We supply spraying equipment to farm-machinery dealers, who sell it under their own names to contractors. Their customers want an agricultural spraying drone for fields too wet or steep for a tractor.

1. Volume: 500 a year.
2. Payload: 80 kg of liquid, up to 1.14 kg/L.
3. Mass ready to fly, with battery and an empty tank: 80 kg at most.
4. Thrust: at least 1.8 times the take-off weight, for gusts and braking.
5. Supply: 66.6 V, to suit the chargers our dealers already stock. Hover with a full tank may draw 20 kW.
6. Flying time: 0.11 h on one battery, for a run that starts with a full tank.
7. Spray: up to 40 L/min in all, with a droplet size that the pilot can change in flight.
8. Transport: it must pack into 2.9 x 1.2 x 1.2 m on a pickup. One person packs and unpacks it without tools.
9. It must not start while any part that moves for transport is unsecured.
10. Battery: changed in the field by one person without tools; 15 kg at most.
11. Filling: from a hose of 75 mm outside diameter. The pilot must see how much liquid is left.
12. Landing: it must survive touching down with a full tank at twice its weight, on stubble and ridges.
13. Environment: fertiliser, pesticide, dust and daily hosing down; IP67.
14. It must sense obstacles and its height over the crop.
15. Cost: works cost below 7,000 US dollars without the battery. Choice of processes and suppliers is open.

The designer's answer:

**What 150 kg in the air asks for**

I budget 70 kg for the aircraft with its battery, so it takes off at 150 kg. Four rotors then carry 150 x 9.81 / 4 = 368 N each in hover. I size for twice that, 736 N, which gives 300 kg of thrust. Landing at twice the weight puts the same 736 N on each of four feet, if all touch.

**Four large rotors**

Hover power falls as the propellers grow. At 1,575 mm each rotor needs 27 N m at 1,510 rpm, or 4.3 kW at the shaft and 17 kW for four. At 1,300 mm the same lift takes 1,575/1,300 times as much, 20.7 kW, which already breaks the 20 kW limit before any losses. Front and rear motors stand about 1.75 m apart, so the tips clear each other by nearly 0.2 m. Eight smaller rotors would double the motors, controllers and arms, which the cost aim rules out.

Each motor drives its propeller directly. It is rated for 27 N m and 4,650 W, with a peak of 55 N m; full thrust needs 54 N m at 2,140 rpm. Its 46 rpm/V gives 3,060 rpm unloaded at 66.6 V, enough for that speed. Two 6003 bearings carry the shaft. Air enters through windows in the bell cap and leaves through vents in its rim.

**Blades at a price**

Laid-up carbon blades would be stiffer, but 4,000 blades a year by hand don't fit the cost. I mould them in PA6-GF30. They are solid and about a tenth of their chord thick over most of the span. I expect them to stay free of flutter to about 2,650 rpm, against 2,140 at full thrust; that is to be tested wet and hot, when PA6 loses much of its stiffness. The root is 20 mm thick, too much for one sound shot, so a core is moulded first and a skin is moulded over it, keyed through slots in the core's eye.

**Packing 3.6 m into a pickup**

Unfolded, the aircraft is 3.6 m wide, so the arms must fold. Folding down fails: the front hinges are about 0.5 m above the ground and the motors 0.89 m from their pins. They fold sideways along the body instead. The rails slope 10 degrees, which puts the front arms' plane 121 mm lower than the rear one at the corners. The rear arms then lie above the rails and the front arms below, each in a sprung clip. With the blades laid together beyond the motors, the pack is about 2.5 m long, 0.9 m wide and just over 1 m high.

Only friction would hold the folded blades on the road, so two foam bars, 0.9 m long, go with the aircraft. Each is strapped across the four blades at one end of the pack, near their tips, with a snug notch for every blade. That ties the two rotors of an end together, so neither can turn, and their arms can't unfold until the bar is off.

**A joint that locks by hand**

At full thrust the front hinge sees 736 N x 0.815 m = 600 N m. A plain hinge pin would need a long fork and would rattle. I let two round flanges meet face to face and draw them together with a hooped jaw whose V-groove wedges their sloped rims. The jaw reaches round the bottom, where lift opens the joint. A lever goes 3 mm past dead centre and pulls the jaw with 2.5 kN through two spring-steel links. A threaded eye sets the pull and an eccentric pivot trims it.

I estimate that the flanges stay shut to about 325 N m. Hover gives at most 368 x 0.815 = 300 N m. That is too close for an estimate, so a joint must be loaded to show it, or the links must pull harder. Above that, the wedged lips must carry up to 600 N m, which the same trial has to prove. A sprung pin keeps the lever shut, and a magnet switch bars the start if it isn't.

The arm is a bought carbon tube, 50 x 45 mm. Where the socket's spigot ends, 120 mm out, it bends with 736 x 0.695 = 512 N m. On 4.2 cm3 that is 121 MPa. A 40 mm tube of the same wall would see nearly 200 MPa, and its 35 mm bore couldn't take the 43 mm coil of slack lead that folding needs.

**A frame of sawn and cut stock**

A carbon shell would be light, but it needs large moulds and much handwork. The cost aim settles on aluminium: extruded rails and beams, laser-cut cheeks and machined 7075 corners and hinge parts. The rails are 25 x 70 mm, with 4 mm flanges and 2 mm webs. They are stressed most at the front tank bolts, where 13 mm holes leave 5.3 cm3. There 736 N x 0.757 m = 557 N m gives 106 MPa, under half of 6061-T6's yield of 240; fatigue at the holes is still to be worked out.

Four M8 bolts join each rail end to its cheek. At 20 kN each and a friction of 0.2 they hold about 460 N m at the front, where they sit 29 mm from their middle, and 500 N m at the rear, where it is 32 mm. The arms ask for 736 x 0.604 = 445 N m and 736 x 0.638 = 470 N m. Those are thin margins, so the bolts' tightening must be controlled. A joint that slips could bring the aircraft down, so these are fit bolts. Their 9 mm shanks fill holes that are reamed through cheek and sleeve together as the frame is built, and bear the full load without any friction. At the front that is 445 / (4 x 0.029) = 3.8 kN each, and 736 / 4 = 0.2 kN of lift. Those 4.0 kN put 63 MPa on the shank. As the cheek lies outside the rail, the outer web bears 4.0 x 27/23 = 4.7 kN round the 14 mm sleeve, or 170 MPa, which is below that yield.

**Tank between the rails, battery ahead of it**

The tank drops in from above, its sump between the rails and its wide shoulders over them. At 500 a year I rotomould it in HDPE with a 3.5 mm wall; a blow mould would cost too much for that number. It rests on four 1 kN load cells, which weigh the liquid left. By them the flight computer also bars a start with over 80 kg of liquid, as the 80 L that the tank must hold can weigh 91 kg. At twice the weight, with 2 kg of pumps hung under the tank, they bear (80 + 3.5 + 2) x 19.6 / 4 = 420 N each on average, or 840 N if only two bear it. The tank bolts clamp sleeves that float in the rails with 2.5 mm of play all round, so neither preload nor swelling reaches the cells. The filler mouth is 118 x 90 mm, under a gasketed lid.

The 18-cell, 30 Ah pack weighs 13.4 kg and drops into a bay ahead of the tank. Two triggers at its handle free its catches.

**Droplets set by speed**

Fixed nozzles would tie droplet size to pressure and need changing by hand. I hang a spinning disc under each rear rotor, in its downwash. Its speed sets the droplets. Each disc has its own 20 L/min pump under the tank. At 20 L/min and 7,000 rpm, a 39 mm radius and 1.14 kg/L need 0.38 kg/s x 733 rad/s x 0.039² m² = 0.42 N m. The motor is rated for 0.35 and peaks at 0.5. At full flow the tank is empty in two minutes at most, which limits the heating.

**Feet for ridges**

Each skid is one bent 30 x 2 mm tube that touches the ground only near its ends; its middle is 98 mm up. A lower ridge between the feet therefore doesn't lift it. Two braces tie the skids together, and the front one carries the radar.

**Leads and hoses through a hinge**

The battery feeds two copper bars under a gasketed cover. From there, two 10 mm² leads run to each controller, at about 75 A in hover. They pass through the beams, corners and hinges. Folding draws 220 mm through each hinge; each lead has at least 235 mm coiled in its tube, and a shock cord draws it back. The spray hoses, 14 x 10 mm, take the same way through the rear arms.

**Building and servicing**

The rails go onto the front end frame, then come the rear end frame, deck, electronics and clips. Arms are built on the bench, pinned on and their locks set. Covers, skids, braces and radar follow, then tank, pumps, propellers and battery. The tank comes off again after its hoses, pumps and four bolts.

**Check against the brief**

1. 500 a year: the processes suit it.
2. 80 kg payload: missed with water, which needs 80 L. Cells and rails carry it, but the tank's volume, about 70 L and still to be measured, must grow.
3. 80 kg empty: to be tested by weighing, before and after the changes. I budgeted 70 kg, but a tally of the pieces gives nearer 74 kg. That leaves 6 kg for heavier motors, a larger tank and the other additions.
4. Thrust: 300/150 = 2.0 by calculation, or 1.95 if the aircraft weighs 74 kg; to be tested.
5. 66.6 V: met. 20 kW: to be tested; it needs 85% from motors and controllers, or 89% if the aircraft weighs 74 kg. Each kilogram that heavier motors and a larger tank add asks for nearly one percentage point more. At 80 kg empty it is 94%, more than such drives give, so mass must come off or the propellers grow.
6. 0.11 h: to be tested. Held at full load, 2.0 kWh lasts only 6.0 minutes, so the 6.6 depend on spraying the load off.
7. 40 L/min: to be tested. The pumps are rated for it, but the discs run above their continuous torque. Stronger disc motors are needed unless the maker allows 0.42 N m for two minutes. Droplet size is set by disc speed; at full flow the peak torque allows only about 8,000 rpm, so finer droplets need less flow.
8. Transport size: met, 2.5 x 0.9 x 1.02 m. No tools; shutting a lever takes an estimated 160 N. To load 74 - 13.4 = 61 kg, one person needs a ramp and winch, so two folding 2.4 m ramps and a 2 kN hand winch go with the aircraft. Onto a bed 0.8 m high, with a friction of 0.4, the pull is 61 x 9.81 x (0.33 + 0.4 x 0.94) = 420 N.
9. Start lock: missed. An open lock lever bars the start, but the switches see only the levers: an arm folded beside a shut lever isn't sensed, nor are folded blades and spray rods. Each arm's flanges and each rod's fork need a switch of their own, and a way to sense folded blades has to be worked out.
10. Battery: met, 13.4 kg.
11. Filling: met, 90 mm at the narrowest for a 75 mm hose. Level: not shown; the cells weigh it, but the pilot's display isn't in the model yet.
12. Landing: to be tested. The skid tube sees about 110 MPa at the front lamp's hole with all four feet down. If two take it all on ridges, 220 MPa comes too near the yield of 240, so the lamp must be clamped on, not bolted through, or the wall thickened.
13. IP67: missed. The electronics are sealed, which is to be tested, but the motors are open and rely on varnished windings and sealed bearings. Their stators must be potted, which may cost cooling. Whether the ASA covers and the seals stand the chemicals isn't shown and needs a soak test.
14. Sensing: to be tested. The radar is rated for obstacles and height, but the front legs stand in its view. What they hide must be mapped, and the radar moved if an obstacle can go unseen.
15. Cost: not costed. Moulded blades, the rotomoulded tank and the sawn and laser-cut frame serve it.

Two weak spots remain. The motors have no continuous reserve in loaded hover. At 154 kg they need 27 x 154/150 = 27.7 N m, over their rating; one that burns out means a crash, so stronger, heavier ones are needed. There is no stop button; the pilot disarms by radio or at the battery's switch. One must be added to the pilot's remote control.

The model that follows lacks the larger tank, the stronger, potted motors, the rest of the start lock, the clamped lamps or thicker skids, the pilot's remote control with its level display and stop button, and the foam bars, ramps and winch. Next:

1. Weigh the aircraft, then choose stronger, potted motors and settle the start lock.
2. Enlarge the tank.

Release waits for all of these, for the other changes named above, for the costing and for the open tests.

design.py (build123d, millimetres) builds the pieces and their assembly, and ends with product, the parts list, where each made piece names the folder of its shop programs. Its other words: bodies: what moves as one, the first standing still; joins: how the copies of a body hold; joints: a tree, each at 0 in the pose drawn; stops: copies that meet at the end of a range; loops: pins that close a linkage; springs: their two ends; cables: drawn only; order: each copy with the way it comes from, and how far; show: about six seconds of the product at work; carries: the load of its use; yearly: how many are made in a year; spec: the ratings, loads, sizes and flows of such a product; drives: what moves each axis; tools: tool points with their payload; balances: it walks, flies, swims or balances. Part 1 of 5:

FILE: design.py
"""Crop-spraying quadcopter: two slanted rails, a drop-in tank and battery, four folding arms, two disc atomizers."""
import math
from functools import cache

from build123d import *


UP = (Align.CENTER, Align.CENTER, Align.MIN)
DOWN = (Align.CENTER, Align.CENTER, Align.MAX)
BOTH = (1, -1)
PITCH = {3: 0.5, 4: 0.7, 5: 0.8, 6: 1, 8: 1.25, 10: 1.5, 12: 1.75}
CLEAR = {3: 3.4, 4: 4.5, 5: 5.5, 6: 6.6, 8: 9, 12: 12.5}
TAPPING_D, TAPPING_PILOT = 4.2, 3.4
SPACER = {5: 7, 6: 9, 8: 14}  # sleeves that keep a bolt from crushing a tube
WASHER = {5: (5.3, 10, 1), 8: (8.4, 16, 1.6)}  # ISO 7089
LARGE_WASHER = (6.4, 18, 1.6)  # ISO 7093, M6
FIT_BOLT = {8: (9, 14.5, 13, 5.3)}  # ground shank, the thread's length, the head's flats and height
LEAD_IN = 0.8

# The rails slope down to the nose. Each pair of arms lies and folds in a plane of its own, whose x points away from the tank.
BODY = Pos(0, 0, 553) * Rot(0, 10, 0)
FRONT = Pos(442, 0, 495) * Rot(0, -3.5, 0)
REAR = Pos(-385, 0, 616) * Rot(0, 0, 180) * Rot(0, 9.5, 0)
ROOT_Y = 330
FRONT_SWEEP, REAR_SWEEP = 57, 52
FRONT_REACH, REAR_REACH = 815, 790
CANT = 3  # each motor leans toward its hinge side, which helps the yaw
ROTOR_ANGLES = (-9, -12, 23, -37)

# Frame
RAIL_W, RAIL_H, RAIL_WEB, RAIL_FLANGE = 25, 70, 2, 4
RAIL_OUT, RAIL_FROM, RAIL_TO = 228, -275, 325
RAIL_IN, RAIL_Y = RAIL_OUT - RAIL_W, RAIL_OUT - RAIL_W / 2
FRONT_RAIL_BOLTS = [(x, z) for x in (262, 308) for z in (18, -18)]
REAR_RAIL_BOLTS = [(x, z) for x in (-204, -256) for z in (18, -18)]
BEAM_X, BEAM_W, BEAM_H = -40, 40, 52
SPIGOT_W, SPIGOT_H, SPIGOT_END = 35, 44, 168
SPIGOT_SCREW_YS = (180, 214)  # the spigots are bonded into the beams with epoxy, and screwed at two stations
BEAM_PORT_Y, BEAM_PORT, TRIM_T = 90, (73, 29), 1.5
DECK_SCREW_YS = (-140, -70, 70, 140)
MID_X, MID_W, MID_H, MID_PORTS = -238, 30, 40, (-10, 10)
MID_SCREW_YS, MID_CELL_X, MID_FLOOR, MID_ROOF = (-150, 0, 150), 9, 8, 3
CHEEK_T = 6
PAD_Y = RAIL_OUT + CHEEK_T
FRONT_CHEEK = [(-190, 60), (-68, 30), (4, 30), (4, -42), (-12, -108), (-54, -128), (-104, -48), (-206, -6)]
REAR_CHEEK = [(-202, -37), (-128, -11), (-88, 30), (4, 30), (4, -40), (33, -98), (-8, -121), (-50, -54), (-108, -80), (-180, -95)]
CORNER_H, PAD_HALF = 60, 44
PAD_SCREWS = [(BEAM_X + x, z) for x in (32, -32) for z in (17, -17)]
COVER_SCREW = (BEAM_X, 248)
NECK_BORE, NECK_L, CABLE_BORE, HOSE_PORT_Y = 36, 26, 25, 254

# Arm hinge: x along the arm, y toward the side that it folds to
PIN, PIN_D, LUG_R, EYE_R, TONGUE_T = (-70, 46), 12, 14, 13, 22
BUSH_D, BUSH_L, BUSH_FLANGE = 14, 9, 20
FLANGE_R, FLANGE_T, CONE_R, CONE_T, COLLAR_R, COLLAR_END = 42, 5.25, 36, 6, 33, 30  # the flanks slope 1 in 8
RING_T, PLATE_T, RING_BORE, RING_PCD = 12.5, 10, 31, 50
CORNER_FACE = -RING_T - PLATE_T
ARM_D, ARM_ID, ARM_SPIGOT_END, ARM_SPIGOT_BORE, ARM_SCREW_X = 50, 45, 120, 32, 75
LINER_ID, LINER_D, LINER_L, LINER_SEAT = 30, 34, 10, 10.3  # the leads slide in these as the arm folds
KEY_Y, KEY_X, TONGUE_SEAT = 29, 21, 54
BAND_X, BAND_L, BAND_D, BAND_BORE = 120, 45, 52, 49

# Over-centre hoop lock, seen along the arm. The lips reach round the bottom, where lift opens the joint.
# The links pull with 2.5 kN; on greased flanks that keeps the flanges shut in hover, and the wedged lips hold them up to full thrust.
JAW_PIVOT, LEVER_PIVOT, EYE_PIN, CRANK_PIN = (52, -56), (24, 55), (-22, 61), (44, 48)
JAW_W, JAW_R, LIP_R, GROOVE_R, LEVER_W, LINK_T = 24.6, 56, 36.5, 43.5, 15.6, 2
LIP_FROM, LIP_TO = 145, 300
# The links pull on an eye that is screwed into the jaw's horn, and sets their length. It is drawn just snug, before it is tightened
EYE_AIM, EYE_HEAD, EYE_THREAD, EYE_SHANK, EYE_RELIEF, EYE_TAKE_UP = -6, 14, 8, 20, (6.2, 2.65), 6
HORN_W, HORN_DOWN, HORN_UP = 16, 45, 3
HANDLE, TOE_ANGLE = [(68, 42), (98, 24)], 38
MAGNET_D, MAGNET_T, SENSOR_GAP = 4, 2, 1.2
JAW_PIN_D, ECCENTRIC_D, ECCENTRIC_SPIGOT, ECCENTRIC_THROW, ECCENTRIC_HEAD, ECCENTRIC_FLATS, LOCK_PIN_L = 12, 16, 13, 1.2, 5, 17, 25
ECCENTRIC_SCREW = (LEVER_PIVOT[0], LEVER_PIVOT[1] + ECCENTRIC_THROW)
LEVER_FREE, LEVER_OPEN = 180, 210
SAFETY_AT, SAFETY_RING = HANDLE[0], (10.2, 15, 3)  # an index plunger keeps the shut lever from lifting
SAFETY_D, SAFETY_PITCH, SAFETY_THREAD, SAFETY_FLATS, SAFETY_HEX, SAFETY_PIN, SAFETY_TRAVEL, SAFETY_KNOB = 10, 1, 17, 13, 6, 5, 5, (21, 20)

# Landing gear: x and z of each leg's top, and its lean
SKID_D, SKID_WALL, SKID_BEND, SKID_Y, SPLAY = 30, 2, 60, 252, 4.5
FRONT_LEG, REAR_LEG = (374, 440, 32), (-352, 574, -21)
KNEE_Z, TOE_X = 178, 552
SKID_RUN = [(400, 15), (288, 113), (-270, 113), (-385, 15)]
SOCKET_W, SOCKET_T, SOCKET_L, SOCKET_AXIS, LEG_BOLTS = 38, 44, 70, 24, (15, 53)
FRONT_BRACE_Z, REAR_BRACE_Z, BRACE_D, FRONT_BRACE_H, BRACE_GAP, BRACE_BOLT = 292, 264, 20, 36, 29, 40
BRACE_WALL, CLAMP_L, CLAMP_WALL, CLAMP_PINCH, SLIT = 2, 36, 3.5, 21, 2
SOCKET_BORE, CLAMP_BORE = SKID_D + 0.5, SKID_D + 0.3  # room for the powder coat, which makes the tube 30.14
RADAR_X, RADAR_D, RADAR_BOTTOM, RADAR_NECK, RADAR_TOP = 415, 106, 104, 216, 262
RADAR_SCREWS, BRACKET_W, RADAR_BOLT_Y = [(-25, 38), (-25, -38), (12, 38), (12, -38)], 110, 36
BRACKET_T, BRACKET_R = 3, 4
BRACKET_OUT = BRACKET_T + BRACKET_R
LAMP_Z, LAMP_SIZE = 140, (34, 52, 104)
CLIP_L, CLIP_WALL, CLIP_GRIP, CLIP_WASHER = 30, 8, 3.5, (5.3, 15, 1.2)
UPPER_CLIP_X, LOWER_CLIP_X = -88, 156

# Tank, in the rails' frame: each facet is a point, and the bearing and the rise of its normal
TANK_WALL, TANK_BLEND, TANK_BOTTOM, TANK_BELT = 3.5, 2, -285, 125
TANK_TOP = [((111, 0, 254), 180, 82.5), ((110, 0, 88), 0, -83), ((182, 0, 150), 0, 0), ((0, 272, 150), 90, 0), ((-282, 0, 120), 180, 0),
            ((182, 232, 150), 50, 0), ((-282, 190, 120), 135, 0), ((182, 0, 184), 0, 44), ((0, 272, 166), 98, 44), ((-282, 0, 156), 180, 42),
            ((182, 232, 176), 50, 42), ((-282, 190, 146), 135, 42), ((0, 272, 92), 84, -42), ((182, 0, 114), 0, -42), ((-282, 190, 70), 135, -42)]
TANK_WAIST = [((0, 0, 130), 0, 90), ((160, 0, 0), 0, -1), ((0, 192, 0), 90, -1), ((-210, 0, 0), 180, -1), ((160, 160, 0), 45, -1), ((-210, 150, 0), 135, -1),
              ((0, 192, -62), 90, -45), ((-210, 0, -76), 180, -42), ((-210, 150, -68), 135, -44), ((160, 160, -66), 45, -44), ((160, 0, -80), 0, -45), ((0, 0, -135), 0, -90)]
TANK_SUMP = [((0, 0, -40), 0, 90), ((0, 0, TANK_BOTTOM), 0, -90), ((150, 0, -100), 0, -8), ((0, 168, -100), 90, -9), ((-168, 0, -100), 180, -14),
             ((150, 150, -100), 45, -10), ((-168, 132, -100), 135, -14)]
TANK_SIDE_PANEL = [((0, 148, -110), -90, 1.5), ((0, 148, -112), -90, 38), ((-92, 148, -112), -140, -9), ((84, 148, -112), -40, -6), ((0, 260, 0), 90, 0), ((0, 0, -300), 0, -90)]
TANK_CLIP_BAY = [((0, 246, 130), -90, 1.5), ((0, 246, 122), -90, 45), ((-140, 246, 122), -125, 14), ((-60, 246, 122), -55, 14), ((0, 330, 0), 90, 0), ((0, 0, 20), 0, -90)]
TANK_BACK_PANEL = [((-143, 0, -120), 0, 1.5), ((-143, 0, -122), 0, 38), ((-143, 62, -122), 50, -4), ((-260, 0, 0), 180, 0), ((0, 0, -300), 0, -90)]
TANK_SEATS = [(130, 85), (-230, 41)]  # x and z of the pads that stand on the load cells
CELL_D, CELL_H, SEAT_L, SEAT_W, SEAT_SCREW = 32, 6, 56, 30, 21
# The tank rests on its cells with its weight alone. Each bolt clamps a sleeve to the tank; the sleeve has 2.5 of play all round, and the washer stays clear of the rail
CELL_BORE, CELL_SEAT, CELL_SPIGOT, TANK_SLEEVE, TANK_LIFT = 13, 15, 3, (6.2, 8), 1
SLEEVE_FOOT = -RAIL_H / 2 - TANK_LIFT
SLEEVE_LENGTHS = {"Front tank sleeve": TANK_SEATS[0][1] - SLEEVE_FOOT, "Rear tank sleeve": TANK_SEATS[1][1] - SLEEVE_FOOT}
OUTLET_X, OUTLET_HOLE, OUTLET_BORE, OUTLET_L, OUTLET_FLANGE, UNION_FLATS = 86, 24, 20, 20, (44, 5), 41
OUTLET_THREAD, OUTLET_PITCH, OUTLET_ENGAGED = 33.25, 2.309, 12  # G1
PUMP_INSERTS = [(x, y) for x in (40, 100) for y in (62, -62)]
INSERT_D, INSERT_L = 8.7, 12.7  # knurled M6 inserts
PUMP_PLATE_W, PUMP_FLANGE_X, PUMP_X, PUMP_Z, PUMP_END = 190, 140, 190, -290, 156
PUMP_SCREW_YS, PUMP_SCREW_Z, LEVEL_AT, LEVEL_THREAD = (38, 74), -312, (42, 0), 6
FILLER_PAD = Pos(-28, -172, 803) * Rot(10, 0, 0)
GASKET_T, COLLAR_GASKET_T, GASKET_FITTED = 5, 4.5, 3.2  # closed-cell foam, under the lid and under the collar
LID = FILLER_PAD * Pos(0, 0, GASKET_FITTED)
VENT_AT = (0, 29)
LID_L, LID_W, LID_CORNER, LID_RIM, LID_TOP, LID_WALL = 196, 168, 34, 15, 34, 3
MOUTH = (118, 90, 22)
NECK_SCREWS = [(73, 26), (73, -26), (-73, 26), (-73, -26), (0, 58), (0, -58)]
RIVET_D, RIVET_L, RIVET_FLANGE, RIVET_GRIP, RIVET_THREAD = 6, 15, (9, 0.8), 4, 9  # closed M4 rivet nuts, set from outside
LID_HINGE, LID_CATCH, LUG_X, LUG_T, LID_PIN = (93, 15), (-100, 9), 34, 3.6, 4
LID_OPEN, CATCH_OPEN, CATCH_BACK, LID_PIN_SEAT, LID_PIN_L = 197.5, 89.5, 5, 3.9, 72
CATCH_TAIL, CATCH_TAB, CATCH_REACH, LIP_PAST = 16, 27, 15, 1
CATCH_WIRE, CATCH_COIL_D, CATCH_COIL_L, CATCH_LEGS = 1.2, 7, 20, (21, 13)  # a torsion spring keeps the catch shut

# Covers, in the arms' planes: each facet goes through three points, or is given like the tank's
WALL = 2.5
NOSE_PARTING = [(-366, 107), (-150, 51.5), (-146, 63), (-106, 53), (-102, 39), (-66, 30), (10, 30), (200, -88)]
NOSE_CROWN, NOSE_PANEL_DROP = (-178, -322, 452), 7  # x and z of the crown's centre, and its radius
NOSE_TOP = [((-205, 222, 66), (10, 277, 30), (-158, 186, 138)), ((10, 277, 30), (140, 176, -51), (60, 205, 58)), ((-205, 0, 66), (-205, 100, 66), (-160, 0, 138)),
            ((148, 0, -56), (148, 100, -56), (146, 0, -14)), ((140, 176, -51), (148, 130, -56), (138, 150, -14)),
            ((-160, 165, 134), (0, 170, 94), (-30, 250, 54)), ((0, 0, -140), (0, 100, -140), (100, 0, -140))]
NOSE_PANEL = [((-20, 126, 96), 107, -45), ((140, 0, -2), 0, -72), ((0, 0, 200), 0, 90), ((-260, 0, 0), 180, 0), ((260, 0, 0), 0, 0)]
NOSE_BOTTOM = [((10, 277, 30), (140, 176, -51), (10, 258, -40)), ((148, 0, -56), (148, 100, -56), (142, 0, -88)), ((140, 176, -51), (148, 130, -56), (132, 150, -88)),
               ((10, 262, -28), (130, 176, -66), (10, 150, -140)), ((142, 0, -84), (142, 100, -84), (76, 0, -140)), ((0, 0, -140), (0, 100, -140), (100, 0, -140)),
               ((-60, 0, 0), (-60, 100, 0), (-60, 0, 100)), ((0, 0, 90), (0, 100, 90), (100, 0, 90))]
SHELL_FROM = 11
BAY_HALF, BAY_FRONT, BAY_R = 149, -26, 44
NOSE_JOINTS = [(38, 208, 22), (104, 134, -4)]
STAY_SCREW, STAY_FOOT, STAY_XS = (-118, RAIL_Y, 60), 4, (284, 298)
CHIN_VENT, CHIN_SCREW, CHIN_CAMERA_Z, CHIN_CAMERA = [(116, 79), (116, 128), (96, 118), (96, 61)], (86, -98), -115, (44, 28, 14)
WINDOW_Z, WINDOW_W, WINDOW_H, CAMERA_SCREW = -56, 216, 44, (116, -45)
NOSE_GATE = (148, 0, WINDOW_Z + WINDOW_H / 2)
TAIL_PARTING = [(-160, 30), (8, 30), (30, 22), (120, 22)]
TAIL_SPINE = [((0, 0, 114), (0, 50, 114), (50, 0, 114)), ((82, 0, 22), (82, 50, 22), (62, 0, 114)), ((82, 66, 22), (62, 60, 114), (-60, 160, 22)),
              ((-116, 0, 30), (-116, 50, 30), (-88, 0, 114)), ((-116, 164, 30), (0, 164, 30), (0, 146, 114)), ((0, 0, -60), (0, 50, -60), (50, 0, -60))]
TAIL_WING = [((0, 0, 101), (0, 180, 96), (50, 0, 99)), ((68, 60, 22), (20, 264, 26), (62, 60, 90)), ((-56, 266, 30), (20, 266, 30), (0, 262, 74)),
             ((0, 262, 70), (-50, 262, 70), (0, 200, 96)), ((-110, 150, 30), (-56, 266, 30), (-84, 150, 100)), ((-104, 0, 30), (-104, 50, 30), (-80, 0, 100)),
             ((64, 0, 22), (64, 50, 22), (58, 0, 90)), ((62, 60, 78), (17, 262, 60), (40, 60, 100)), ((0, 0, -60), (0, 50, -60), (50, 0, -60))]
TAIL_KEEL = [((82, 0, 22), (82, 50, 22), (76, 0, -44)), ((82, 66, 22), (-60, 160, 22), (76, 62, -44)), ((0, 0, -44), (0, 50, -44), (50, 0, -44)),
             ((-50, 0, 0), (-50, 50, 0), (-50, 0, 50)), ((0, 0, 70), (0, 50, 70), (50, 0, 70))]
TAIL_BELLY = [((68, 60, 22), (20, 264, 26), (62, 58, -40)), ((0, 266, 26), (50, 266, 26), (0, 180, -40)), ((0, 0, -40), (0, 50, -40), (50, 0, -40)),
              ((64, 0, 22), (64, 50, 22), (58, 0, -40)), ((-60, 0, 0), (-60, 50, 0), (-60, 0, 50)), ((0, 0, 74), (0, 50, 74), (50, 0, 74))]
TAIL_POSTS = [(46, 44, 36), (26, 128, 36)]
TAIL_RECESS = [((56, 52, 99), 180, -2), ((56, 52, 99), -90, -2), ((56, 52, 99), 0, -90), ((90, 0, 0), 0, 0), ((0, 68, 99), 90, -2), ((0, 0, 140), 0, 90)]
SHELL_PLUG, PLUG_D = (72, 10), 8
STUB_AT, STUB_D, STUB_H, STUB_BOSS, STUB_LEAN = (-10, 169, 125), 38, 68, 46, 6
TAIL_LAMP_Z, TAIL_LAMP = 72, (44, 58, 6)
WELL_R, WELL_WALL, WELL_FLOOR, POST_FLOOR, BOSS_R = 4.8, 2, 3, 9, 4.2

# Battery bay and electronics, in the front arms' plane
DECK_T, DECK_HALF, DECK_FRONT = 4, 170, 58
DECK_Z = BEAM_H / 2 + DECK_T
BATTERY_X, BATTERY_T, BATTERY_W, BATTERY_BOTTOM, BATTERY_SEAT, BATTERY_TOP = -139, 144, 250, -212, 62, 102
GUIDE_L, GUIDE_SCREWS = 136, [(BATTERY_X + x, 156) for x in (45, -45)]
LATCH_Z, LATCH_W, LATCH_T, LATCH_GRIP, BATTERY_NOSE = 49, 30, 2, 2.2, (10, 20)  # the pack's tapered foot finds the bay from 10 ahead or behind
SOCKET_SCREWS, POST_XS, BAR_Z, BAR_SIZE = [(-8, 52), (-8, -52)], (0, 36), 9, (30, 60, 6)
BAR_T, BAR_STUDS = BAR_SIZE[2], [(x, y) for x in (7, -7) for y in (-21, 21)]
LUG_W, LUG_PALM, LUG_END, LUG_TUBE = 11, 2, 20.5, 6.8
COMPUTER_SIZE, COMPUTER_PLUGS = (72, 124, 34), [*[(y, 16) for y in range(-48, 49, 16)], (-8, 27)]
BOARD_AT, BOARD_SIZE, BOARD_HOLES, STANDOFF_H = (2, 105), (60, 80), [(x, y) for x in (25, -25) for y in (35, -35)], 6
# Each plug's place on the board and its lead's diameter, in the order of the seal's holes
BOARD_PLUGS = {"camera": (-17, 35, 4), "radar": (-23.5, 27, 4), "right lamp": (-9, 35, 3), "tail": (-9, 27, 5), "left lamp": (0, 35, 3), "right controller": (4.5, 27, 4),
               "right lock": (8.5, 35, 2.5), "battery bus": (10, 19.5, 3), "left lock": (16.5, 35, 2.5), "left controller": (14, 27, 4), "payload bus": (23.5, 27, 3), "supply": (22, 19.5, 4)}
BOARD_COVER_AT, BOARD_COVER, COVER_EAR, COVER_EAR_T = (2, 114.5), (72, 109, 29), 42, 2.5
SEAL_AT, SEAL_SIZE, SEAL_PITCH, FOAM_T, FOAM_FITTED = (7, 155), (48, 14, 4), (7, 6.4), 3, 2
MODULE_AT, MODULE_SIZE = (6, -122), (44, 64, 22)
RADIO_SIZE, BOX_SCREW = (40, 124, 18), 38
PAYLOAD_AT, METER_AT, EAR_T = (MID_X, -100), (MID_X, 72), 4
METER_SIZE, METER_SCREW, METER_PITCH, METER_PORT = (30, 100, 44), 56, 24, (22, 8)
BOX_SPOTS = [(x, y + s * ear) for (x, y), ear in ((PAYLOAD_AT, BOX_SCREW), (METER_AT, METER_SCREW)) for s in BOTH]
MODULE_SCREWS = [(MODULE_AT[0], MODULE_AT[1] + s * BOX_SCREW) for s in BOTH]
BOARD_COVER_SCREWS = [(BOARD_COVER_AT[0] + s * COVER_EAR, BOARD_COVER_AT[1]) for s in BOTH]
TRAY_SIZE, TRAY_WALL, TRAY_R, TRAY_X = (73, 94, 29), 2, 5, sum(POST_XS) / 2
TRAY_Z, TRAY_NOTCH, LEAD_D, LEAD_Z = DECK_Z - DECK_T - FOAM_FITTED, (62, 24.5), 7, BAR_Z - LUG_TUBE / 2
TRAY_SCREWS = [(TRAY_X, s * 36) for s in BOTH]

# Drive unit: z from the arm tube's axis
TABLE_Z, TABLE_HALF, MOUNT_FROM, MOUNT_TO, PINCH_Z, PINCH_HALF, PINCH_XS = 38, 74, -46, 40, -35, 9, (-28, 20)
MOTOR_SCREWS = [(x, y) for x in (24, -24) for y in (37, -37)]
MOTOR_DOWELS, DOWEL_D, DOWEL_L, PINCH_BORE = [(0, 39), (0, -39)], 6, 12, ARM_D + 0.2
GUARD_SCREW_XS, GUARD_SCREW_Z, GUARD_DRAFT, GUARD_BOTTOM = (-30, 26), 31, 2, -54
GUARD_HALF = TABLE_HALF + WALL
GUARD_BOWL = [((0, GUARD_HALF, GUARD_SCREW_Z), 90, -GUARD_DRAFT), ((104, 0, 30), 0, -3), ((-88, 0, 30), 180, -3), ((86, 52, 30), 55, -3), ((-68, 62, 30), 135, -3),
              ((0, GUARD_HALF, 2), 90, -27), ((102, 0, -22), 0, -46), ((-86, 0, -14), 180, -36), ((86, 50, -6), 55, -30), ((-68, 60, 0), 135, -30),
              ((0, 0, GUARD_BOTTOM), 0, -90), ((0, 0, 110), 0, 90)]
GUARD_SCOOP = [((0, 69, 8), -90, 22), ((0, 69, 10), -90, 66), ((22, 69, 6), -32, 40), ((-40, 69, 6), -148, 36), ((0, 150, 0), 90, 0), ((0, 0, -120), 0, -90)]
GUARD_END_PANEL = [((99, 0, 14), 180, 4), ((99, 0, 16), 180, 50), ((99, 20, 16), 125, 3), ((150, 0, 0), 0, 0), ((0, 0, -90), 0, -90)]
GUARD_NECK = [((0, 41, 0), 90, -2), ((-176, 0, 0), 180, -2), ((-40, 0, 0), 0, 0), ((0, 0, -40), 0, -90), ((0, 41, -20), 90, -45), ((-176, 0, -28), 180, -45), ((0, 0, 90), 0, 90)]
GUARD_PARTING = [(-240, 29), (-96, 29), (-62, 54), (170, 54)]
HUB_FLANGE_D, HUB_FLANGE_TOP, HUB_D, HUB_SHOULDER, HUB_PILOT, HUB_TOP = 102, 47, 66, 72, 44, 100
BEARING_BORE, BEARING_D, BEARING_W, LOWER_BEARING_Z = 17, 35, 10, 45
STATOR_D, STATOR_FROM, STATOR_TO, STATOR_WEB, STATOR_PCD, STATOR_SLOTS = 122, 65, 93, 6, 55, 24
BELL_D, BELL_ID, BELL_FROM, BELL_TO, CAP_TOP, CAP_SPIGOT = 138, 131, 57, 103, 114.5, 98
VENTS, VENT_W, VENT_H, CAP_WINDOWS, COVER_D, COVER_T = 18, 14, 4, 6, 146, 1.5
SHAFT_END, SHAFT_HEAD_D, SHAFT_HEAD_H = 41, 24, 4
PROP_SCREWS = [(x, y) for x in (12, -12) for y in (22, -22)]
PIVOT_X, PROP_FOOT, PROP_TOP, ROOT_D, ROOT_T, WASHER_T, SLEEVE_D, STRAP_T = 44, 119, 131, 48, 20, 1, 12, 6
SPRING_D, SPRING_T, SPRING_FITTED = 25, 0.7, 1.2  # the disc spring that gives each blade its friction
BLADE_Z = PROP_TOP + WASHER_T + ROOT_T / 2
STRAP_Z = BLADE_Z + ROOT_T / 2 + WASHER_T + SPRING_FITTED
BLADE = [(10, 20, -20, 0, 17.5, 0), (46, 24, -32, 10, 17, 0), (80, 34, -62, 19, 14.5, 0), (114, 41, -78, 21, 13, 0), (148, 43, -81, 21, 12, 0),
         (296, 40, -74, 17, 10.5, 0), (445, 33, -62, 14, 8.5, -1), (594, 20, -50, 11.5, 6, -5), (743.5, -6, -44, 9.5, 3, -14)]
BLADE_EDGE, BLADE_AHEAD, BLADE_BACK, PIVOT_BORE = 0.9, 112, 110.5, SLEEVE_D + 0.2
BLADE_GATE, CORE_GATE = (7, 4), (5, 3)
# So thick a blade is moulded in two shots, which fuse: a core, and the skin over it. The core's share of the thickness, and of the chord at each station
CORE_SHARE, CORE_FROM, CORE_TO = 0.34, 0.06, (0.84, 0.82, 0.78, 0.75, 0.72, 0.68, 0.6, 0.46)
CORE_EYE_D, CORE_EYE_T, CORE_KEYS, CORE_KEY_R, CORE_KEY = 39, 12, 12, 14, (8.2, 4.5)  # the skin is keyed through a ring of slots in the core's eye
ESC_FROM, ESC_TO, ESC_W, ESC_Z, ESC_H = -292, -97, 82, 31, 35
ESC_CLAMP_X, ESC_CLAMP_L, ESC_SCREWS = -204, 44, [(x, y) for x in (12, -12) for y in (34, -34)]
LEAD_SLOT_X, LEAD_SLOT, WHIP_X, WHIP_L, WHIP_STUD = -140, (60, 26), -246, 174, 8
RING_R, CLOCK_X = ARM_D / 2 + 3.5, 22  # a screw through the ring and the tube's wall sets the motor's cant

# Atomizer
ROD_SCREWS, HOSE_X = [(x, y) for x in (21.5, -21.5) for y in (21.5, -21.5)], 66
ROD_D, ROD_TOP, ROD_END, ROD_BOLT_Z, CONE_D, CONE_END, ROD_SOCKET_END = 30, -98, -256, -104, 72, -86, -126
ROD_TUBE_WALL, ROD_PIVOT_D, ROD_WALL, FORK_WALL, ROD_FOLD = 3, 5.1, 3.4, 4.4, 96
ROD_PLATE_T, ROD_PORT = 3, 32
HOUSING_D, HOUSING_TOP, HOUSING_END, HOUSING_BOLTS = 48, -208, -318, (-222, -244)
SPINNER_D, SPINNER_END, DISC_D, DISC_Z, DISC_VANES = 42, -380, 78, -398, 24
VALVE_X, VALVE_TOP = 52, -206
HOSE_D, HOSE_BORE, HOSE_NUT = 14, 10, 19

ENDS = (FRONT, FRONT, REAR, REAR)  # front right, front left, rear right, rear left
SIDES = (-1, 1, 1, -1)
SWEEPS = (FRONT_SWEEP, FRONT_SWEEP, REAR_SWEEP, REAR_SWEEP)
REACHES = (FRONT_REACH, FRONT_REACH, REAR_REACH, REAR_REACH)
ROOTS = [end * Pos(0, s * ROOT_Y, 0) * Rot(0, 0, s * a) for end, s, a in zip(ENDS, SIDES, SWEEPS)]
CORNERS = [end * Rot(90 - 90 * s, 0, 0) for end, s in zip(ENDS, SIDES)]
HINGES = [root * Rot(90 - 90 * s, 0, 0) for root, s in zip(ROOTS, SIDES)]
ALONG_ARM = Location(Plane.YZ)
LOCKS = [root * Rot(0, 0, 90 - 90 * s) * ALONG_ARM for root, s in zip(ROOTS, SIDES)]
MOTORS = [root * Pos(reach, 0, 0) * Rot(-CANT * s, 0, 0) for root, reach, s in zip(ROOTS, REACHES, SIDES)]
ROTORS = [motor * Rot(0, 0, a) for motor, a in zip(MOTORS, ROTOR_ANGLES)]
BLADES = [rotor * Rot(0, 0, a) * Pos(PIVOT_X, 0, BLADE_Z) for rotor in ROTORS for a in (0, 180)]
SPRAYERS = MOTORS[2:]


def point(frame, *xyz):
    return (frame * Pos(*xyz)).position


def way(frame, *xyz):
    return (point(frame, *xyz) - frame.position).normalized()


def seen_from(frame, place):
    return point(frame.inverse(), *place)


def facing(origin, direction):
    return Location(Plane(origin, z_dir=direction))


def polar(radius, degrees):
    return radius * math.cos(math.radians(degrees)), radius * math.sin(math.radians(degrees))


def slope(degrees):
    return math.tan(math.radians(degrees))


def drilled(places, d, depth):
    """Plain holes that run against each place's z."""
    with Locations(*places):
        Cylinder(d / 2, depth, align=DOWN, mode=Mode.SUBTRACT)


def tapped(places, d, depth):
    """Blind threads, with the tap drill's run-out under them."""
    drilled(places, d, depth)
    drilled(places, d - PITCH[d], depth + 3 * PITCH[d])


def corners(sketch):
    """The vertices at which an outline has a kink."""
    headings = lambda v: [e.tangent_at(t) for e in sketch.edges() for t in (0, 1) if (e @ t - Vector(v)).length < 1e-4]
    return [v for v in sketch.vertices() if headings(v)[0].cross(headings(v)[-1]).length > 0.05]


def outline(points, radius):
    with BuildSketch() as flat:
        with BuildLine():
            FilletPolyline(*points, radius=radius, close=True)
        make_face()
    return flat.sketch


def turned(profile):
    """A round piece from its half section: radius and z."""
    with BuildPart() as piece:
        with BuildSketch(Plane.XZ):
            with BuildLine():
                Polyline(*profile, close=True)
            make_face()
        revolve(axis=Axis.Z)
    return piece.part


def octagon(length, width, corner, radius, inset=0.0):
    x, y, c = length / 2 - inset, width / 2 - inset, corner - inset * (2 - math.sqrt(2))
    return outline([(x, y - c), (x - c, y), (c - x, y), (-x, y - c), (-x, c - y), (c - x, -y), (x - c, -y), (x, c - y)], max(radius - inset, 1))


def facet_planes(facets, mirrored):
    """Each facet as a plane that faces outward."""
    planes, spots = [], [Vector(p) for f in facets for p in f if isinstance(p, tuple)]
    middle = Vector(sum(p.X for p in spots) / len(spots), 0, sum(p.Z for p in spots) / len(spots))
    for a, b, c in facets:
        if isinstance(b, tuple):
            normal = (Vector(b) - Vector(a)).cross(Vector(c) - Vector(a)).normalized()
            normal = normal if normal.dot(Vector(a) - middle) > 0 else -normal
        else:
            normal = Vector(*polar(math.cos(math.radians(c)), b), math.sin(math.radians(c)))
        planes.append(Plane(a, z_dir=normal))
        if mirrored and abs(normal.Y) > 1e-6:
            planes.append(Plane((a[0], -a[1], a[2]), z_dir=(normal.X, -normal.Y, normal.Z)))
    return planes


@cache
def faceted_core(facets, radius, mirrored, crown):
    with BuildPart() as core:
        if crown:
            with Locations((crown[0], 0, crown[1])):
                Cylinder(crown[2] - radius, 800, rotation=(90, 0, 0))
        else:
            Box(1200, 1200, 1200)
        for plane in facet_planes(facets, mirrored):
            split(bisect_by=plane.offset(-radius), keep=Keep.BOTTOM)
    return core.part


def faceted(facets, radius, inset, mirrored=True, crown=None):
    """A body cut facet by facet, its creases rounded; with inset, the same body so much smaller all round."""
    with BuildPart() as body:
        add(faceted_core(tuple(facets), radius, mirrored, crown))
        offset(amount=radius - inset, kind=Kind.ARC)
    return body.part


def beyond(parting, side, half=420):
    """All that lies above (1) or below (-1) a parting line, which is given in the side view."""
    with BuildPart() as room:
        with BuildSketch(Plane.XZ):
            with BuildLine():
                Polyline(*parting, (parting[-1][0], 400 * side), (parting[0][0], 400 * side), close=True)
            make_face()
        extrude(amount=half, both=True)
    return room.part


def post(x, y, z, side, radius, length=150):
    """A drafted column from a seat at z toward the skin."""
    return Solid.make_cone(radius, radius + length * slope(0.8), length, Plane((x, y, z), z_dir=(0, 0, side)))


def pilot(x, y, z, side, length=50):
    """The drafted hole for a tapping screw."""
    return Solid.make_cone(TAPPING_PILOT / 2 + 0.05, TAPPING_PILOT / 2 + 0.05 - length * slope(0.55), length, Plane((x, y, z), z_dir=(0, 0, side)))


def paired(places):
    return [(p[0], s * p[1], *p[2:]) for p in places for s in BOTH]


# ---------------------------------------------------------------- frame
def folded_y(sweep):
    """Where a folded arm's axis lies."""
    return point(Pos(0, ROOT_Y, 0) * Rot(0, 0, sweep), *PIN, 0).Y + PIN[1]


def clip_frame(end, x):
    """On the rail's centre line, square to the folded arm."""
    spot = seen_from(end, point(BODY, x, 0, 0))
    return end * Pos(spot.X, 0, spot.Z), -spot.Z


UPPER_CLIP, UPPER_CLIP_RISE = clip_frame(REAR, UPPER_CLIP_X)
LOWER_CLIP, LOWER_CLIP_RISE = clip_frame(FRONT, LOWER_CLIP_X)
CLIP_BOLTS = (-18, 10)  # from the rail's centre line toward the arm
MID_Z = DECK_Z + MID_H / 2
CLIP_BOLT_SPOTS = [point(UPPER_CLIP, 0, 0, z) for z in CLIP_BOLTS] + [point(LOWER_CLIP, 0, 0, -z) for z in CLIP_BOLTS]
MID_BOLT_SPOTS = [point(FRONT, MID_X, 0, MID_Z + z) for z in MID_PORTS]
RAIL_SECTION = [(RAIL_W, RAIL_H, 2), (RAIL_W - 2 * RAIL_WEB, RAIL_H - 2 * RAIL_FLANGE, 1.5)]


def across(frame, spots, y):
    return [facing((p.X, y, p.Z), (0, 1, 0)) for p in (seen_from(frame, s) for s in spots)]


def box_section(outside, inside):
    with BuildSketch() as section:
        RectangleRounded(*outside)
        RectangleRounded(*inside, mode=Mode.SUBTRACT)
    return section.sketch


@cache
def make_side_rail():
    """Its sleeves are pressed into reamed holes; four M8 bolts at each end draw them against the cheek with 20 kN each, whose friction bears 460 N m. Without it, their fitted shanks bear the full load."""
    with BuildPart() as rail:
        extrude(Plane.YZ.offset(RAIL_FROM) * box_section(*RAIL_SECTION), amount=RAIL_TO - RAIL_FROM)
        drilled([facing((x, RAIL_W / 2, z), (0, 1, 0)) for x, z in FRONT_RAIL_BOLTS + REAR_RAIL_BOLTS], SPACER[8], RAIL_W)
        drilled(across(BODY, MID_BOLT_SPOTS, RAIL_W / 2), SPACER[6], RAIL_W)
        drilled(across(BODY, CLIP_BOLT_SPOTS, RAIL_W / 2), SPACER[5], RAIL_W)
        drilled([(x, 0, RAIL_H / 2) for x, _ in TANK_SEATS], CELL_BORE, RAIL_H)
        drilled([(TANK_SEATS[1][0], 0, RAIL_H / 2)], CELL_SEAT, RAIL_FLANGE + 1)
        drilled([(TANK_SEATS[0][0] + s * SEAT_SCREW, 0, RAIL_H / 2) for s in BOTH] + [(x, 0, RAIL_H / 2) for x in STAY_XS], 4, RAIL_FLANGE + 1)
    return rail.part


BEAM_SECTION = [(BEAM_W, BEAM_H, 2), (SPIGOT_W + 0.3, SPIGOT_H + 0.3, 0.8)]


@cache
def make_cross_beam():
    """The arm leads leave through the ports in one wall."""
    with BuildPart() as beam:
        extrude(Plane.XZ * box_section(*BEAM_SECTION), amount=RAIL_OUT, both=True)
        drilled([(0, s * y, BEAM_H / 2) for y in SPIGOT_SCREW_YS for s in BOTH], CLEAR[6], BEAM_H)
        drilled([(0, y, BEAM_H / 2) for y in DECK_SCREW_YS], 4, BEAM_H)
        with BuildSketch(Plane.YZ):
            with Locations((BEAM_PORT_Y, 0), (-BEAM_PORT_Y, 0)):
                SlotOverall(*BEAM_PORT)
        extrude(amount=BEAM_W, mode=Mode.SUBTRACT)
    return beam.part


@cache
def make_port_grommet():
    long, wide = BEAM_PORT
    wall = (BEAM_W - BEAM_SECTION[1][0]) / 2
    with BuildPart() as grommet:
        for z, deep, lip in ((-1 - wall, 1, TRIM_T), (-wall, wall, 0), (0, 1, TRIM_T)):
            with BuildSketch(Plane.XY.offset(z)):
                SlotOverall(long + 2 * lip, wide + 2 * lip)
                SlotOverall(long - 2 * TRIM_T, wide - 2 * TRIM_T, mode=Mode.SUBTRACT)
            extrude(amount=deep)
    return grommet.part


def mid_beam_section():
    with BuildSketch() as section:
        RectangleRounded(MID_W, MID_H, 2)
        with Locations(*[(s * MID_CELL_X, (MID_FLOOR - MID_ROOF) / 2) for s in BOTH]):
            RectangleRounded(7, MID_H - MID_FLOOR - MID_ROOF, 2, mode=Mode.SUBTRACT)
        RectangleRounded(6, 7, 2, mode=Mode.SUBTRACT)
    return section.sketch


MID_SCREW_SPOTS = [(MID_CELL_X, y) for y in MID_SCREW_YS]


@cache
def make_mid_beam():
    with BuildPart() as beam:
        extrude(Plane.XZ * mid_beam_section(), amount=RAIL_IN, both=True)
        tapped([facing((0, s * RAIL_IN, z), (0, s, 0)) for z in MID_PORTS for s in BOTH], 6, 17)
        drilled([facing((x, y, -MID_H / 2), (0, 0, -1)) for x, y in MID_SCREW_SPOTS], 5, MID_FLOOR + 2)
        tapped([facing((0, y, -MID_H / 2), (0, 0, -1)) for _, y in BOX_SPOTS], 4, 10)
    return beam.part


def leg_frame(leg, side):
    """At the top of a leg socket, on the cheek's inner face; z runs up the leg and y outward."""
    return Pos(leg[0], side * RAIL_OUT, leg[1]) * Rot(0, -leg[2], 0) * Rot(0, 0, 90 - 90 * side)


def cheek(end, shape, rail_bolts, leg):
    """The plate that ties rail, corner and leg together, drawn in the flat."""
    flat = lambda spots: [(p.X, p.Z, CHEEK_T) for p in (seen_from(end, s) for s in spots)]
    with BuildPart() as plate:
        extrude(outline(shape, 7), amount=CHEEK_T, dir=(0, 0, 1))
        with BuildSketch():
            with Locations((BEAM_X, 0)):
                RectangleRounded(SPIGOT_W + 0.6, SPIGOT_H + 0.6, 1)
        extrude(amount=CHEEK_T, mode=Mode.SUBTRACT)
        drilled([(x, z, CHEEK_T) for x, z in PAD_SCREWS], CLEAR[8], CHEEK_T)
        drilled(flat([point(BODY, x, 0, z) for x, z in rail_bolts]), FIT_BOLT[8][0], CHEEK_T)
        drilled(flat([point(leg_frame(leg, 1), 0, 0, -z) for z in LEG_BOLTS]), CLEAR[6], CHEEK_T)
    return plate.part


@cache
def make_front_cheek():
    return cheek(FRONT, FRONT_CHEEK, FRONT_RAIL_BOLTS, FRONT_LEG)


@cache
def make_rear_cheek():
    return cheek(REAR, REAR_CHEEK, REAR_RAIL_BOLTS, REAR_LEG)


RING_SCREWS = [polar(RING_PCD / 2, a) for a in (45, 135, 225, 315)]
FORK_FLOOR, FORK_GAP = PIN[1] - EYE_R - 1.5, TONGUE_T + 2.4


def corner(sweep, hose_port):
    """An elbow from the cross beam to the arm, with the hinge's fork. It is the same either way up."""
    root = Pos(0, ROOT_Y, 0) * Rot(0, 0, sweep)
    plan = lambda x, y: tuple(point(root, x, y, 0))[:2]
    half, back = CORNER_H / 2, CORNER_FACE - NECK_L
    meet = point(root, BEAM_X / math.cos(math.radians(sweep)), 0, 0)
    shoulder = ROOT_Y + (back - polar(BEAM_X + PAD_HALF, sweep)[0]) / polar(1, sweep)[1]
    with BuildPart() as block:
        with BuildSketch():
            with BuildLine():
                FilletPolyline((BEAM_X - PAD_HALF, PAD_Y), (BEAM_X + PAD_HALF, PAD_Y), (BEAM_X + PAD_HALF, shoulder), plan(back, PIN[1] + LUG_R),
                               plan(PIN[0] - LUG_R, PIN[1] + LUG_R), (BEAM_X - PAD_HALF, PAD_Y + 34), radius=[1, 1, 1, 8, 13, 12], close=True)
            make_face()
        extrude(amount=half, both=True)
        with Locations(root * ALONG_ARM * Pos(0, 0, back)):
            Cylinder(half - 0.5, NECK_L, align=UP)
        with BuildSketch(Plane.XZ.offset(-PAD_Y)):
            with Locations((BEAM_X, 0)):
                RectangleRounded(SPIGOT_W, SPIGOT_H, 2)
        extrude(amount=PAD_Y - SPIGOT_END)
        chamfer(block.edges().group_by(Axis.Y)[0], LEAD_IN)
        with Locations(root * Pos(PIN[0], FORK_FLOOR, 0)):
            Box(100, 50, FORK_GAP, align=(Align.CENTER, Align.MIN, Align.CENTER), mode=Mode.SUBTRACT)
        drilled([root * Pos(*PIN, half)], PIN_D, CORNER_H)
        drilled([root * ALONG_ARM * Pos(0, 0, CORNER_FACE)], NECK_BORE, 72)
        drilled([facing((BEAM_X, SPIGOT_END, 0), (0, -1, 0))], CABLE_BORE, meet.Y + 6 - SPIGOT_END)
        tapped([root * ALONG_ARM * Pos(y, z, CORNER_FACE) for y, z in RING_SCREWS], 6, 16)
        tapped([facing((x, PAD_Y, z), (0, -1, 0)) for x, z in PAD_SCREWS], 8, 16)
        drilled([(BEAM_X, y, SPIGOT_H / 2) for y in SPIGOT_SCREW_YS], 6, SPIGOT_H)
        tapped([facing((*COVER_SCREW, s * half), (0, 0, s)) for s in BOTH], 4, 10)
        if hose_port:
            drilled([facing((BEAM_X - PAD_HALF, HOSE_PORT_Y, 0), (-1, 0, 0))], 18, PAD_HALF)
    return block.part


@cache
def make_front_corner():
    return corner(FRONT_SWEEP, False)


@cache
def make_rear_corner():
    return corner(REAR_SWEEP, True)


# ---------------------------------------------------------------- arm hinge and lock
RING_PROFILE = [(LINER_D / 2 + 0.5, 0), (FLANGE_R - 0.5, 0), (FLANGE_R, -0.5), (FLANGE_R, -FLANGE_T), (CONE_R, -CONE_T), (COLLAR_R, -CONE_T), (COLLAR_R, -RING_T), (NECK_BORE / 2 - 0.05, -RING_T),
                (NECK_BORE / 2 - 0.05, CORNER_FACE - 3.5), (NECK_BORE / 2 - 0.55, CORNER_FACE - 4), (RING_BORE / 2, CORNER_FACE - 4), (RING_BORE / 2, -LINER_SEAT), (LINER_D / 2, -LINER_SEAT), (LINER_D / 2, -0.5)]
RING_SINK = 6.5


@cache
def make_flange_ring():
    with BuildPart() as ring:
        add(turned(RING_PROFILE))
        drilled([(*p, 0) for p in RING_SCREWS], CLEAR[6], RING_T)
        drilled([(*p, 0) for p in RING_SCREWS], 11, RING_SINK)
    return ring.part


TOE = polar(FLANGE_R + 4, TOE_ANGLE)


@cache
def make_lock_plate():
    """The jaw's and the lever's pivots stand in reamed holes through it; retaining compound keeps the jaw's from fretting."""
    with BuildPart() as plate:
        with BuildSketch() as flat:
            Circle(46)
            with Locations((38, 0)):
                Rectangle(40, 100, align=(Align.MIN, Align.CENTER), mode=Mode.SUBTRACT)
            for root, end, width in (((20, -24), JAW_PIVOT, 28), ((15, 32), ECCENTRIC_SCREW, 25), ((26, 24), SAFETY_AT, 18)):
                add(bar(root, end, width))
            fillet(corners(flat), 4)
        extrude(amount=PLATE_T)
        drilled([(0, 0, PLATE_T)], NECK_BORE + 0.3, PLATE_T)
        drilled([(*p, PLATE_T) for p in RING_SCREWS], CLEAR[6], PLATE_T)
        for spot, d in ((JAW_PIVOT, JAW_PIN_D), (ECCENTRIC_SCREW, ECCENTRIC_SPIGOT), (SAFETY_AT, SAFETY_D), (TOE, 5)):
            drilled([(*spot, PLATE_T)], d, PLATE_T)
    return plate.part


SOCKET_PROFILE = [(LINER_D / 2 + 0.5, 0), (FLANGE_R - 0.5, 0), (FLANGE_R, 0.5), (FLANGE_R, FLANGE_T), (CONE_R, CONE_T), (COLLAR_R, CONE_T), (COLLAR_R, COLLAR_END - 1), (COLLAR_R - 1, COLLAR_END),
                  (ARM_ID / 2 - 0.1, COLLAR_END), (ARM_ID / 2 - 0.1, ARM_SPIGOT_END - 1), (ARM_ID / 2 - 1.1, ARM_SPIGOT_END), (ARM_SPIGOT_BORE / 2 + 3, ARM_SPIGOT_END),
                  (ARM_SPIGOT_BORE / 2, ARM_SPIGOT_END - 8), (ARM_SPIGOT_BORE / 2, LINER_SEAT), (LINER_D / 2, LINER_SEAT), (LINER_D / 2, 0.5)]


def key_groove():
    with BuildSketch() as groove:
        with Locations((0, CONE_T + 2)):
            RectangleRounded(TONGUE_T + 0.1, COLLAR_END + 4, 3.5, align=(Align.CENTER, Align.MIN))
    return groove.sketch


@cache
def make_arm_socket():
    """Bonded and screwed into the tube; a groove keys the tongue."""
    with BuildPart() as socket:
        add(turned(SOCKET_PROFILE))
        extrude(Plane.YZ.offset(KEY_Y) * key_groove(), amount=COLLAR_R, mode=Mode.SUBTRACT)
        drilled([facing((KEY_Y, 0, KEY_X), (1, 0, 0))], 8, KEY_Y)
        drilled([facing((0, ARM_D / 2, ARM_SCREW_X), (0, 1, 0))], 5, ARM_D)
    return socket.part


@cache
def make_hinge_tongue():
    inner = FLANGE_R + 2.5
    with BuildPart() as tongue:
        with BuildSketch() as flat:
            with BuildLine():
                FilletPolyline((PIN[0], PIN[1] + EYE_R), (0, PIN[1] + EYE_R), (12, TONGUE_SEAT), (COLLAR_END, TONGUE_SEAT), (COLLAR_END, KEY_Y), (13, KEY_Y), (13, inner), (-38, inner),
                               (PIN[0], PIN[1] - EYE_R + 2), radius=[20, 6, 2, 1, 1, 4, 20])
                Line((PIN[0], PIN[1] - EYE_R + 2), (PIN[0], PIN[1] + EYE_R))
            make_face()
            with Locations(PIN):
                Circle(EYE_R)
            fillet(corners(flat), 6)
        extrude(amount=TONGUE_T / 2, both=True)
        drilled([(*PIN, TONGUE_T / 2)], BUSH_D, TONGUE_T)
        chamfer(tongue.faces().filter_by(Plane.XY).edges(), LEAD_IN)
        drilled([facing((KEY_X, TONGUE_SEAT, 0), (0, 1, 0))], CLEAR[8], TONGUE_SEAT)
    return tongue.part


def sector(inner, outer, start, end):
    with BuildSketch() as flat:
        with BuildLine():
            CenterArc((0, 0), outer, start, end - start)
            CenterArc((0, 0), inner, start, end - start)
            Line(polar(inner, start), polar(outer, start))
            Line(polar(inner, end), polar(outer, end))
        make_face()
    return flat.sketch


def bar(a, b, width):
    with BuildSketch() as flat:
        SlotCenterPoint(((a[0] + b[0]) / 2, (a[1] + b[1]) / 2), b, width)
    return flat.sketch


def groove_half(radius):
    """Half the width of the two flanges together."""
    return FLANGE_T + (FLANGE_R - radius) * (CONE_T - FLANGE_T) / (FLANGE_R - CONE_R)


EYE = Pos(*EYE_PIN) * Rot(0, 0, EYE_AIM) * Rot(0, -90, 0)  # z runs along its shank, x along the links' pin
HORN_FROM = EYE_HEAD / 2 + EYE_TAKE_UP
HORN_THREAD = EYE * Pos(0, 0, HORN_FROM + HORN_W)

@cache
def make_lock_jaw():
    """Its V-groove wedges the two flanges together."""
    with BuildPart() as jaw:
        with BuildSketch() as flat:
            add(bar(polar(JAW_R - 6, 280), JAW_PIVOT, 16))
            add(sector(LIP_R, JAW_R, LIP_FROM, LIP_TO))
            add(bar(*[tuple(point(HORN_THREAD, 0, y, -HORN_W / 2))[:2] for y in (-HORN_DOWN, HORN_UP)], HORN_W))
            with Locations(JAW_PIVOT):
                Circle(11)
            fillet([v for v in corners(flat) if math.hypot(v.X, v.Y) > LIP_R + 1], 3.2)
        extrude(amount=JAW_W / 2, both=True)
        add(turned([(r, s * groove_half(r)) for r, s in ((LIP_R - 1, 1), (GROOVE_R, 1), (GROOVE_R, -1), (LIP_R - 1, -1))]), mode=Mode.SUBTRACT)
        drilled([(*JAW_PIVOT, JAW_W / 2)], JAW_PIN_D, JAW_W)
        drilled([HORN_THREAD], EYE_THREAD, HORN_W)
    return jaw.part


EYE_END = EYE_HEAD / 2 + EYE_SHANK
_head, _neck, _shank, _back = LEVER_W / 2, EYE_RELIEF[0] / 2, EYE_THREAD / 2, EYE_HEAD / 2
EYE_PROFILE = [(0, EYE_END), (_shank - 1, EYE_END), (_shank, EYE_END - 1), (_shank, _back + EYE_RELIEF[1]), (_neck, _back + EYE_RELIEF[1]), (_neck, _back),
               (_head - 0.5, _back), (_head, _back - 0.5), (_head, -_back), (0, -_back)]


@cache
def make_link_eye():
    """Screwed in, greased, until the shut lever has no play, and then two turns more, which gives the links their pull. Their pin keeps it from turning."""
    with BuildPart() as eye:
        add(turned(EYE_PROFILE))
        drilled([facing((LEVER_W / 2, 0, 0), (1, 0, 0))], 6, LEVER_W)
    return eye.part


@cache
def make_lock_lever():
    """Shut, the links' line lies 3 past dead centre and its toe on the flanges. The sensor's magnet goes into the toe's pocket that faces the plate."""
    with BuildPart() as lever:
        with BuildSketch() as flat:
            add(bar(LEVER_PIVOT, CRANK_PIN, 16))
            add(bar(CRANK_PIN, HANDLE[0], 12))
            add(bar(*HANDLE, 12))
            add(bar(CRANK_PIN, TOE, 8))
            with Locations(LEVER_PIVOT):
                Circle(12)
            fillet(corners(flat), 3.2)
        extrude(amount=LEVER_W / 2, both=True)
        with Locations(LEVER_PIVOT):
            Cylinder(10, JAW_W)
        drilled([(*LEVER_PIVOT, JAW_W / 2)], ECCENTRIC_D, JAW_W)
        drilled([(*CRANK_PIN, JAW_W / 2)], 6, JAW_W)
        drilled([(*SAFETY_AT, JAW_W / 2)], SAFETY_HOLE, JAW_W)
        drilled([facing((*TOE, s * LEVER_W / 2), (0, 0, s)) for s in BOTH], MAGNET_D + 0.1, MAGNET_T)
    return lever.part


SAFETY_HOLE = 6.5  # the eccentric moves the lever


@cache
def make_safety_body():
    with BuildPart() as body:
        Cylinder(SAFETY_D / 2, SAFETY_THREAD, align=DOWN)
        chamfer(body.edges().group_by(Axis.Z)[0], 0.6)
        with BuildSketch():
            RegularPolygon(SAFETY_FLATS / 2, 6, major_radius=False)
        extrude(amount=SAFETY_HEX)
        Cylinder(SAFETY_PIN / 2 + 0.03, 4 * SAFETY_THREAD, mode=Mode.SUBTRACT)
    return body.part


@cache
def make_safety_pin():
    r, tip, low, knob, high = SAFETY_PIN / 2, -SAFETY_THREAD - SAFETY_TRAVEL, SAFETY_HEX + 0.3, SAFETY_KNOB[0] / 2, SAFETY_KNOB[1]
    with BuildPart() as pin:
        add(turned([(0, tip), (r - 0.4, tip), (r, tip + 0.4), (r, low), (6.5, low), (6.5, low + 7), (knob, low + 12), (knob, low + high), (0, low + high)]))
        fillet(pin.edges().sort_by(Axis.Z)[-1], 6)
    return pin.part


ECCENTRIC_TOP, ECCENTRIC_FOOT, ECCENTRIC_RIM, ECCENTRIC_TAPPED, LINK_HOLE = LOCK_PIN_L + ECCENTRIC_HEAD, 0.5 - PLATE_T, 20, 16, 6.1
ECCENTRIC_PROFILE = [(0, ECCENTRIC_FOOT), (ECCENTRIC_D / 2 - 0.025, ECCENTRIC_FOOT), (ECCENTRIC_D / 2 - 0.025, LOCK_PIN_L), (ECCENTRIC_RIM / 2, LOCK_PIN_L), (ECCENTRIC_RIM / 2, ECCENTRIC_TOP), (0, ECCENTRIC_TOP)]


@cache
def make_lock_eccentric():
    """The lever's pivot. Turned with a spanner and clamped by its screw, it trims the links' pull between the eye's half turns."""
    with BuildPart() as pivot:
        add(turned(ECCENTRIC_PROFILE))
        with BuildSketch():
            Circle(ECCENTRIC_RIM / 2)
            with Locations((0, ECCENTRIC_THROW)):
                Circle(ECCENTRIC_SPIGOT / 2 - 0.015, mode=Mode.SUBTRACT)
        extrude(amount=ECCENTRIC_FOOT, mode=Mode.SUBTRACT)
        with Locations(*[(s * (ECCENTRIC_FLATS / 2 + 2), 0, LOCK_PIN_L + 1) for s in BOTH]):
            Box(4, ECCENTRIC_RIM, ECCENTRIC_HEAD, align=UP, mode=Mode.SUBTRACT)
        tapped([facing((0, ECCENTRIC_THROW, ECCENTRIC_FOOT), (0, 0, -1))], 6, ECCENTRIC_TAPPED)
    return pivot.part


@cache
def make_lock_link():
    """Arched over the lever's hub. Links, jaw and pivots spring by about 2.5, so that wear of the flanks costs little pull."""
    with BuildPart() as link:
        with BuildSketch():
            with BuildLine():
                arch = ThreePointArc(EYE_PIN, (LEVER_PIVOT[0], LEVER_PIVOT[1] + 22.5), CRANK_PIN)
            SlotArc(arch, 14)
        extrude(amount=LINK_T)
        drilled([(*p, LINK_T) for p in (EYE_PIN, CRANK_PIN)], LINK_HOLE, LINK_T)
    return link.part


def arm_tube(reach, whip):
    with BuildPart() as tube:
        with BuildSketch(Plane.YZ.offset(COLLAR_END)):
            Circle(ARM_D / 2)
            Circle(ARM_ID / 2, mode=Mode.SUBTRACT)
        extrude(amount=reach + MOUNT_TO - COLLAR_END)
        drilled([(ARM_SCREW_X, 0, ARM_D / 2)], CLEAR[5], ARM_D)
        with BuildSketch():
            with Locations((reach + LEAD_SLOT_X, 0)):
                SlotOverall(*LEAD_SLOT)
        extrude(amount=ARM_D, mode=Mode.SUBTRACT)
        drilled([Pos(reach, 0, 0) * Rot(-CANT * s, 0, 0) * facing((CLOCK_X, s * ARM_D, 0), (0, s, 0)) for s in BOTH], 4.2, ARM_D)
        if whip:
            with Locations((reach + WHIP_X, 0, 0.8 - ARM_D / 2)):
                Cylinder(5.5, WHIP_STUD - 0.8, align=UP)  # the bonded insert
            drilled([(reach + WHIP_X, 0, 0)], 8, ARM_D)
    return tube.part


@cache
def make_front_tube():
    return arm_tube(FRONT_REACH, False)


@cache
def make_rear_tube():
    return arm_tube(REAR_REACH, True)


@cache
def make_slot_grommet():
    """Keeps the leads off the carbon's edge."""
    long, wide = LEAD_SLOT
    with BuildPart() as grommet:
        with BuildSketch(Plane.YZ):
            Circle(ARM_D / 2 + 0.7)
            Circle(ARM_ID / 2 - 0.7, mode=Mode.SUBTRACT)
        extrude(amount=long, both=True)
        with BuildSketch():
            SlotOverall(long + 2, wide + 2)
            SlotOverall(long - 2, wide - 2, mode=Mode.SUBTRACT)
        extrude(amount=ARM_D, mode=Mode.INTERSECT)
        add(Pos(-FRONT_REACH - LEAD_SLOT_X, 0, 0) * make_front_tube(), mode=Mode.SUBTRACT)
    return grommet.part


@cache
def make_cable_liner():
    with BuildPart() as liner:
        add(make_ring(LINER_ID, LINER_D, LINER_L))
        fillet([e for e in liner.edges().filter_by(GeomType.CIRCLE) if e.radius < LINER_ID / 2 + 0.1], 1.2)
    return liner.part


@cache
def make_arm_band():
    return turned([(BAND_BORE / 2, 0), (BAND_D / 2, 0), (BAND_D / 2, BAND_L), (BAND_BORE / 2, BAND_L)])


CLIP_FOOT, CLIP_WEB = 6, 6


def clip_strut(out, rise):
    r = BAND_D / 2
    return outline([(CLIP_FOOT, 22), (out - 26, rise - r + 2), (out - 8, rise - r - 1), (out - 8, rise + r + 1), (out - 34, rise + r), (0, RAIL_H / 2 + 3), (0, -28), (CLIP_FOOT, -28)], 3.2)


def clip_pocket(sweep, rise):
    out = folded_y(sweep) - RAIL_OUT
    with BuildSketch() as flat:
        add(clip_strut(out, rise))
        with Locations((out, rise)):
            Circle(BAND_D / 2 + 1, mode=Mode.SUBTRACT)
        offset(amount=2 - CLIP_WALL, kind=Kind.INTERSECTION)
    return flat.sketch
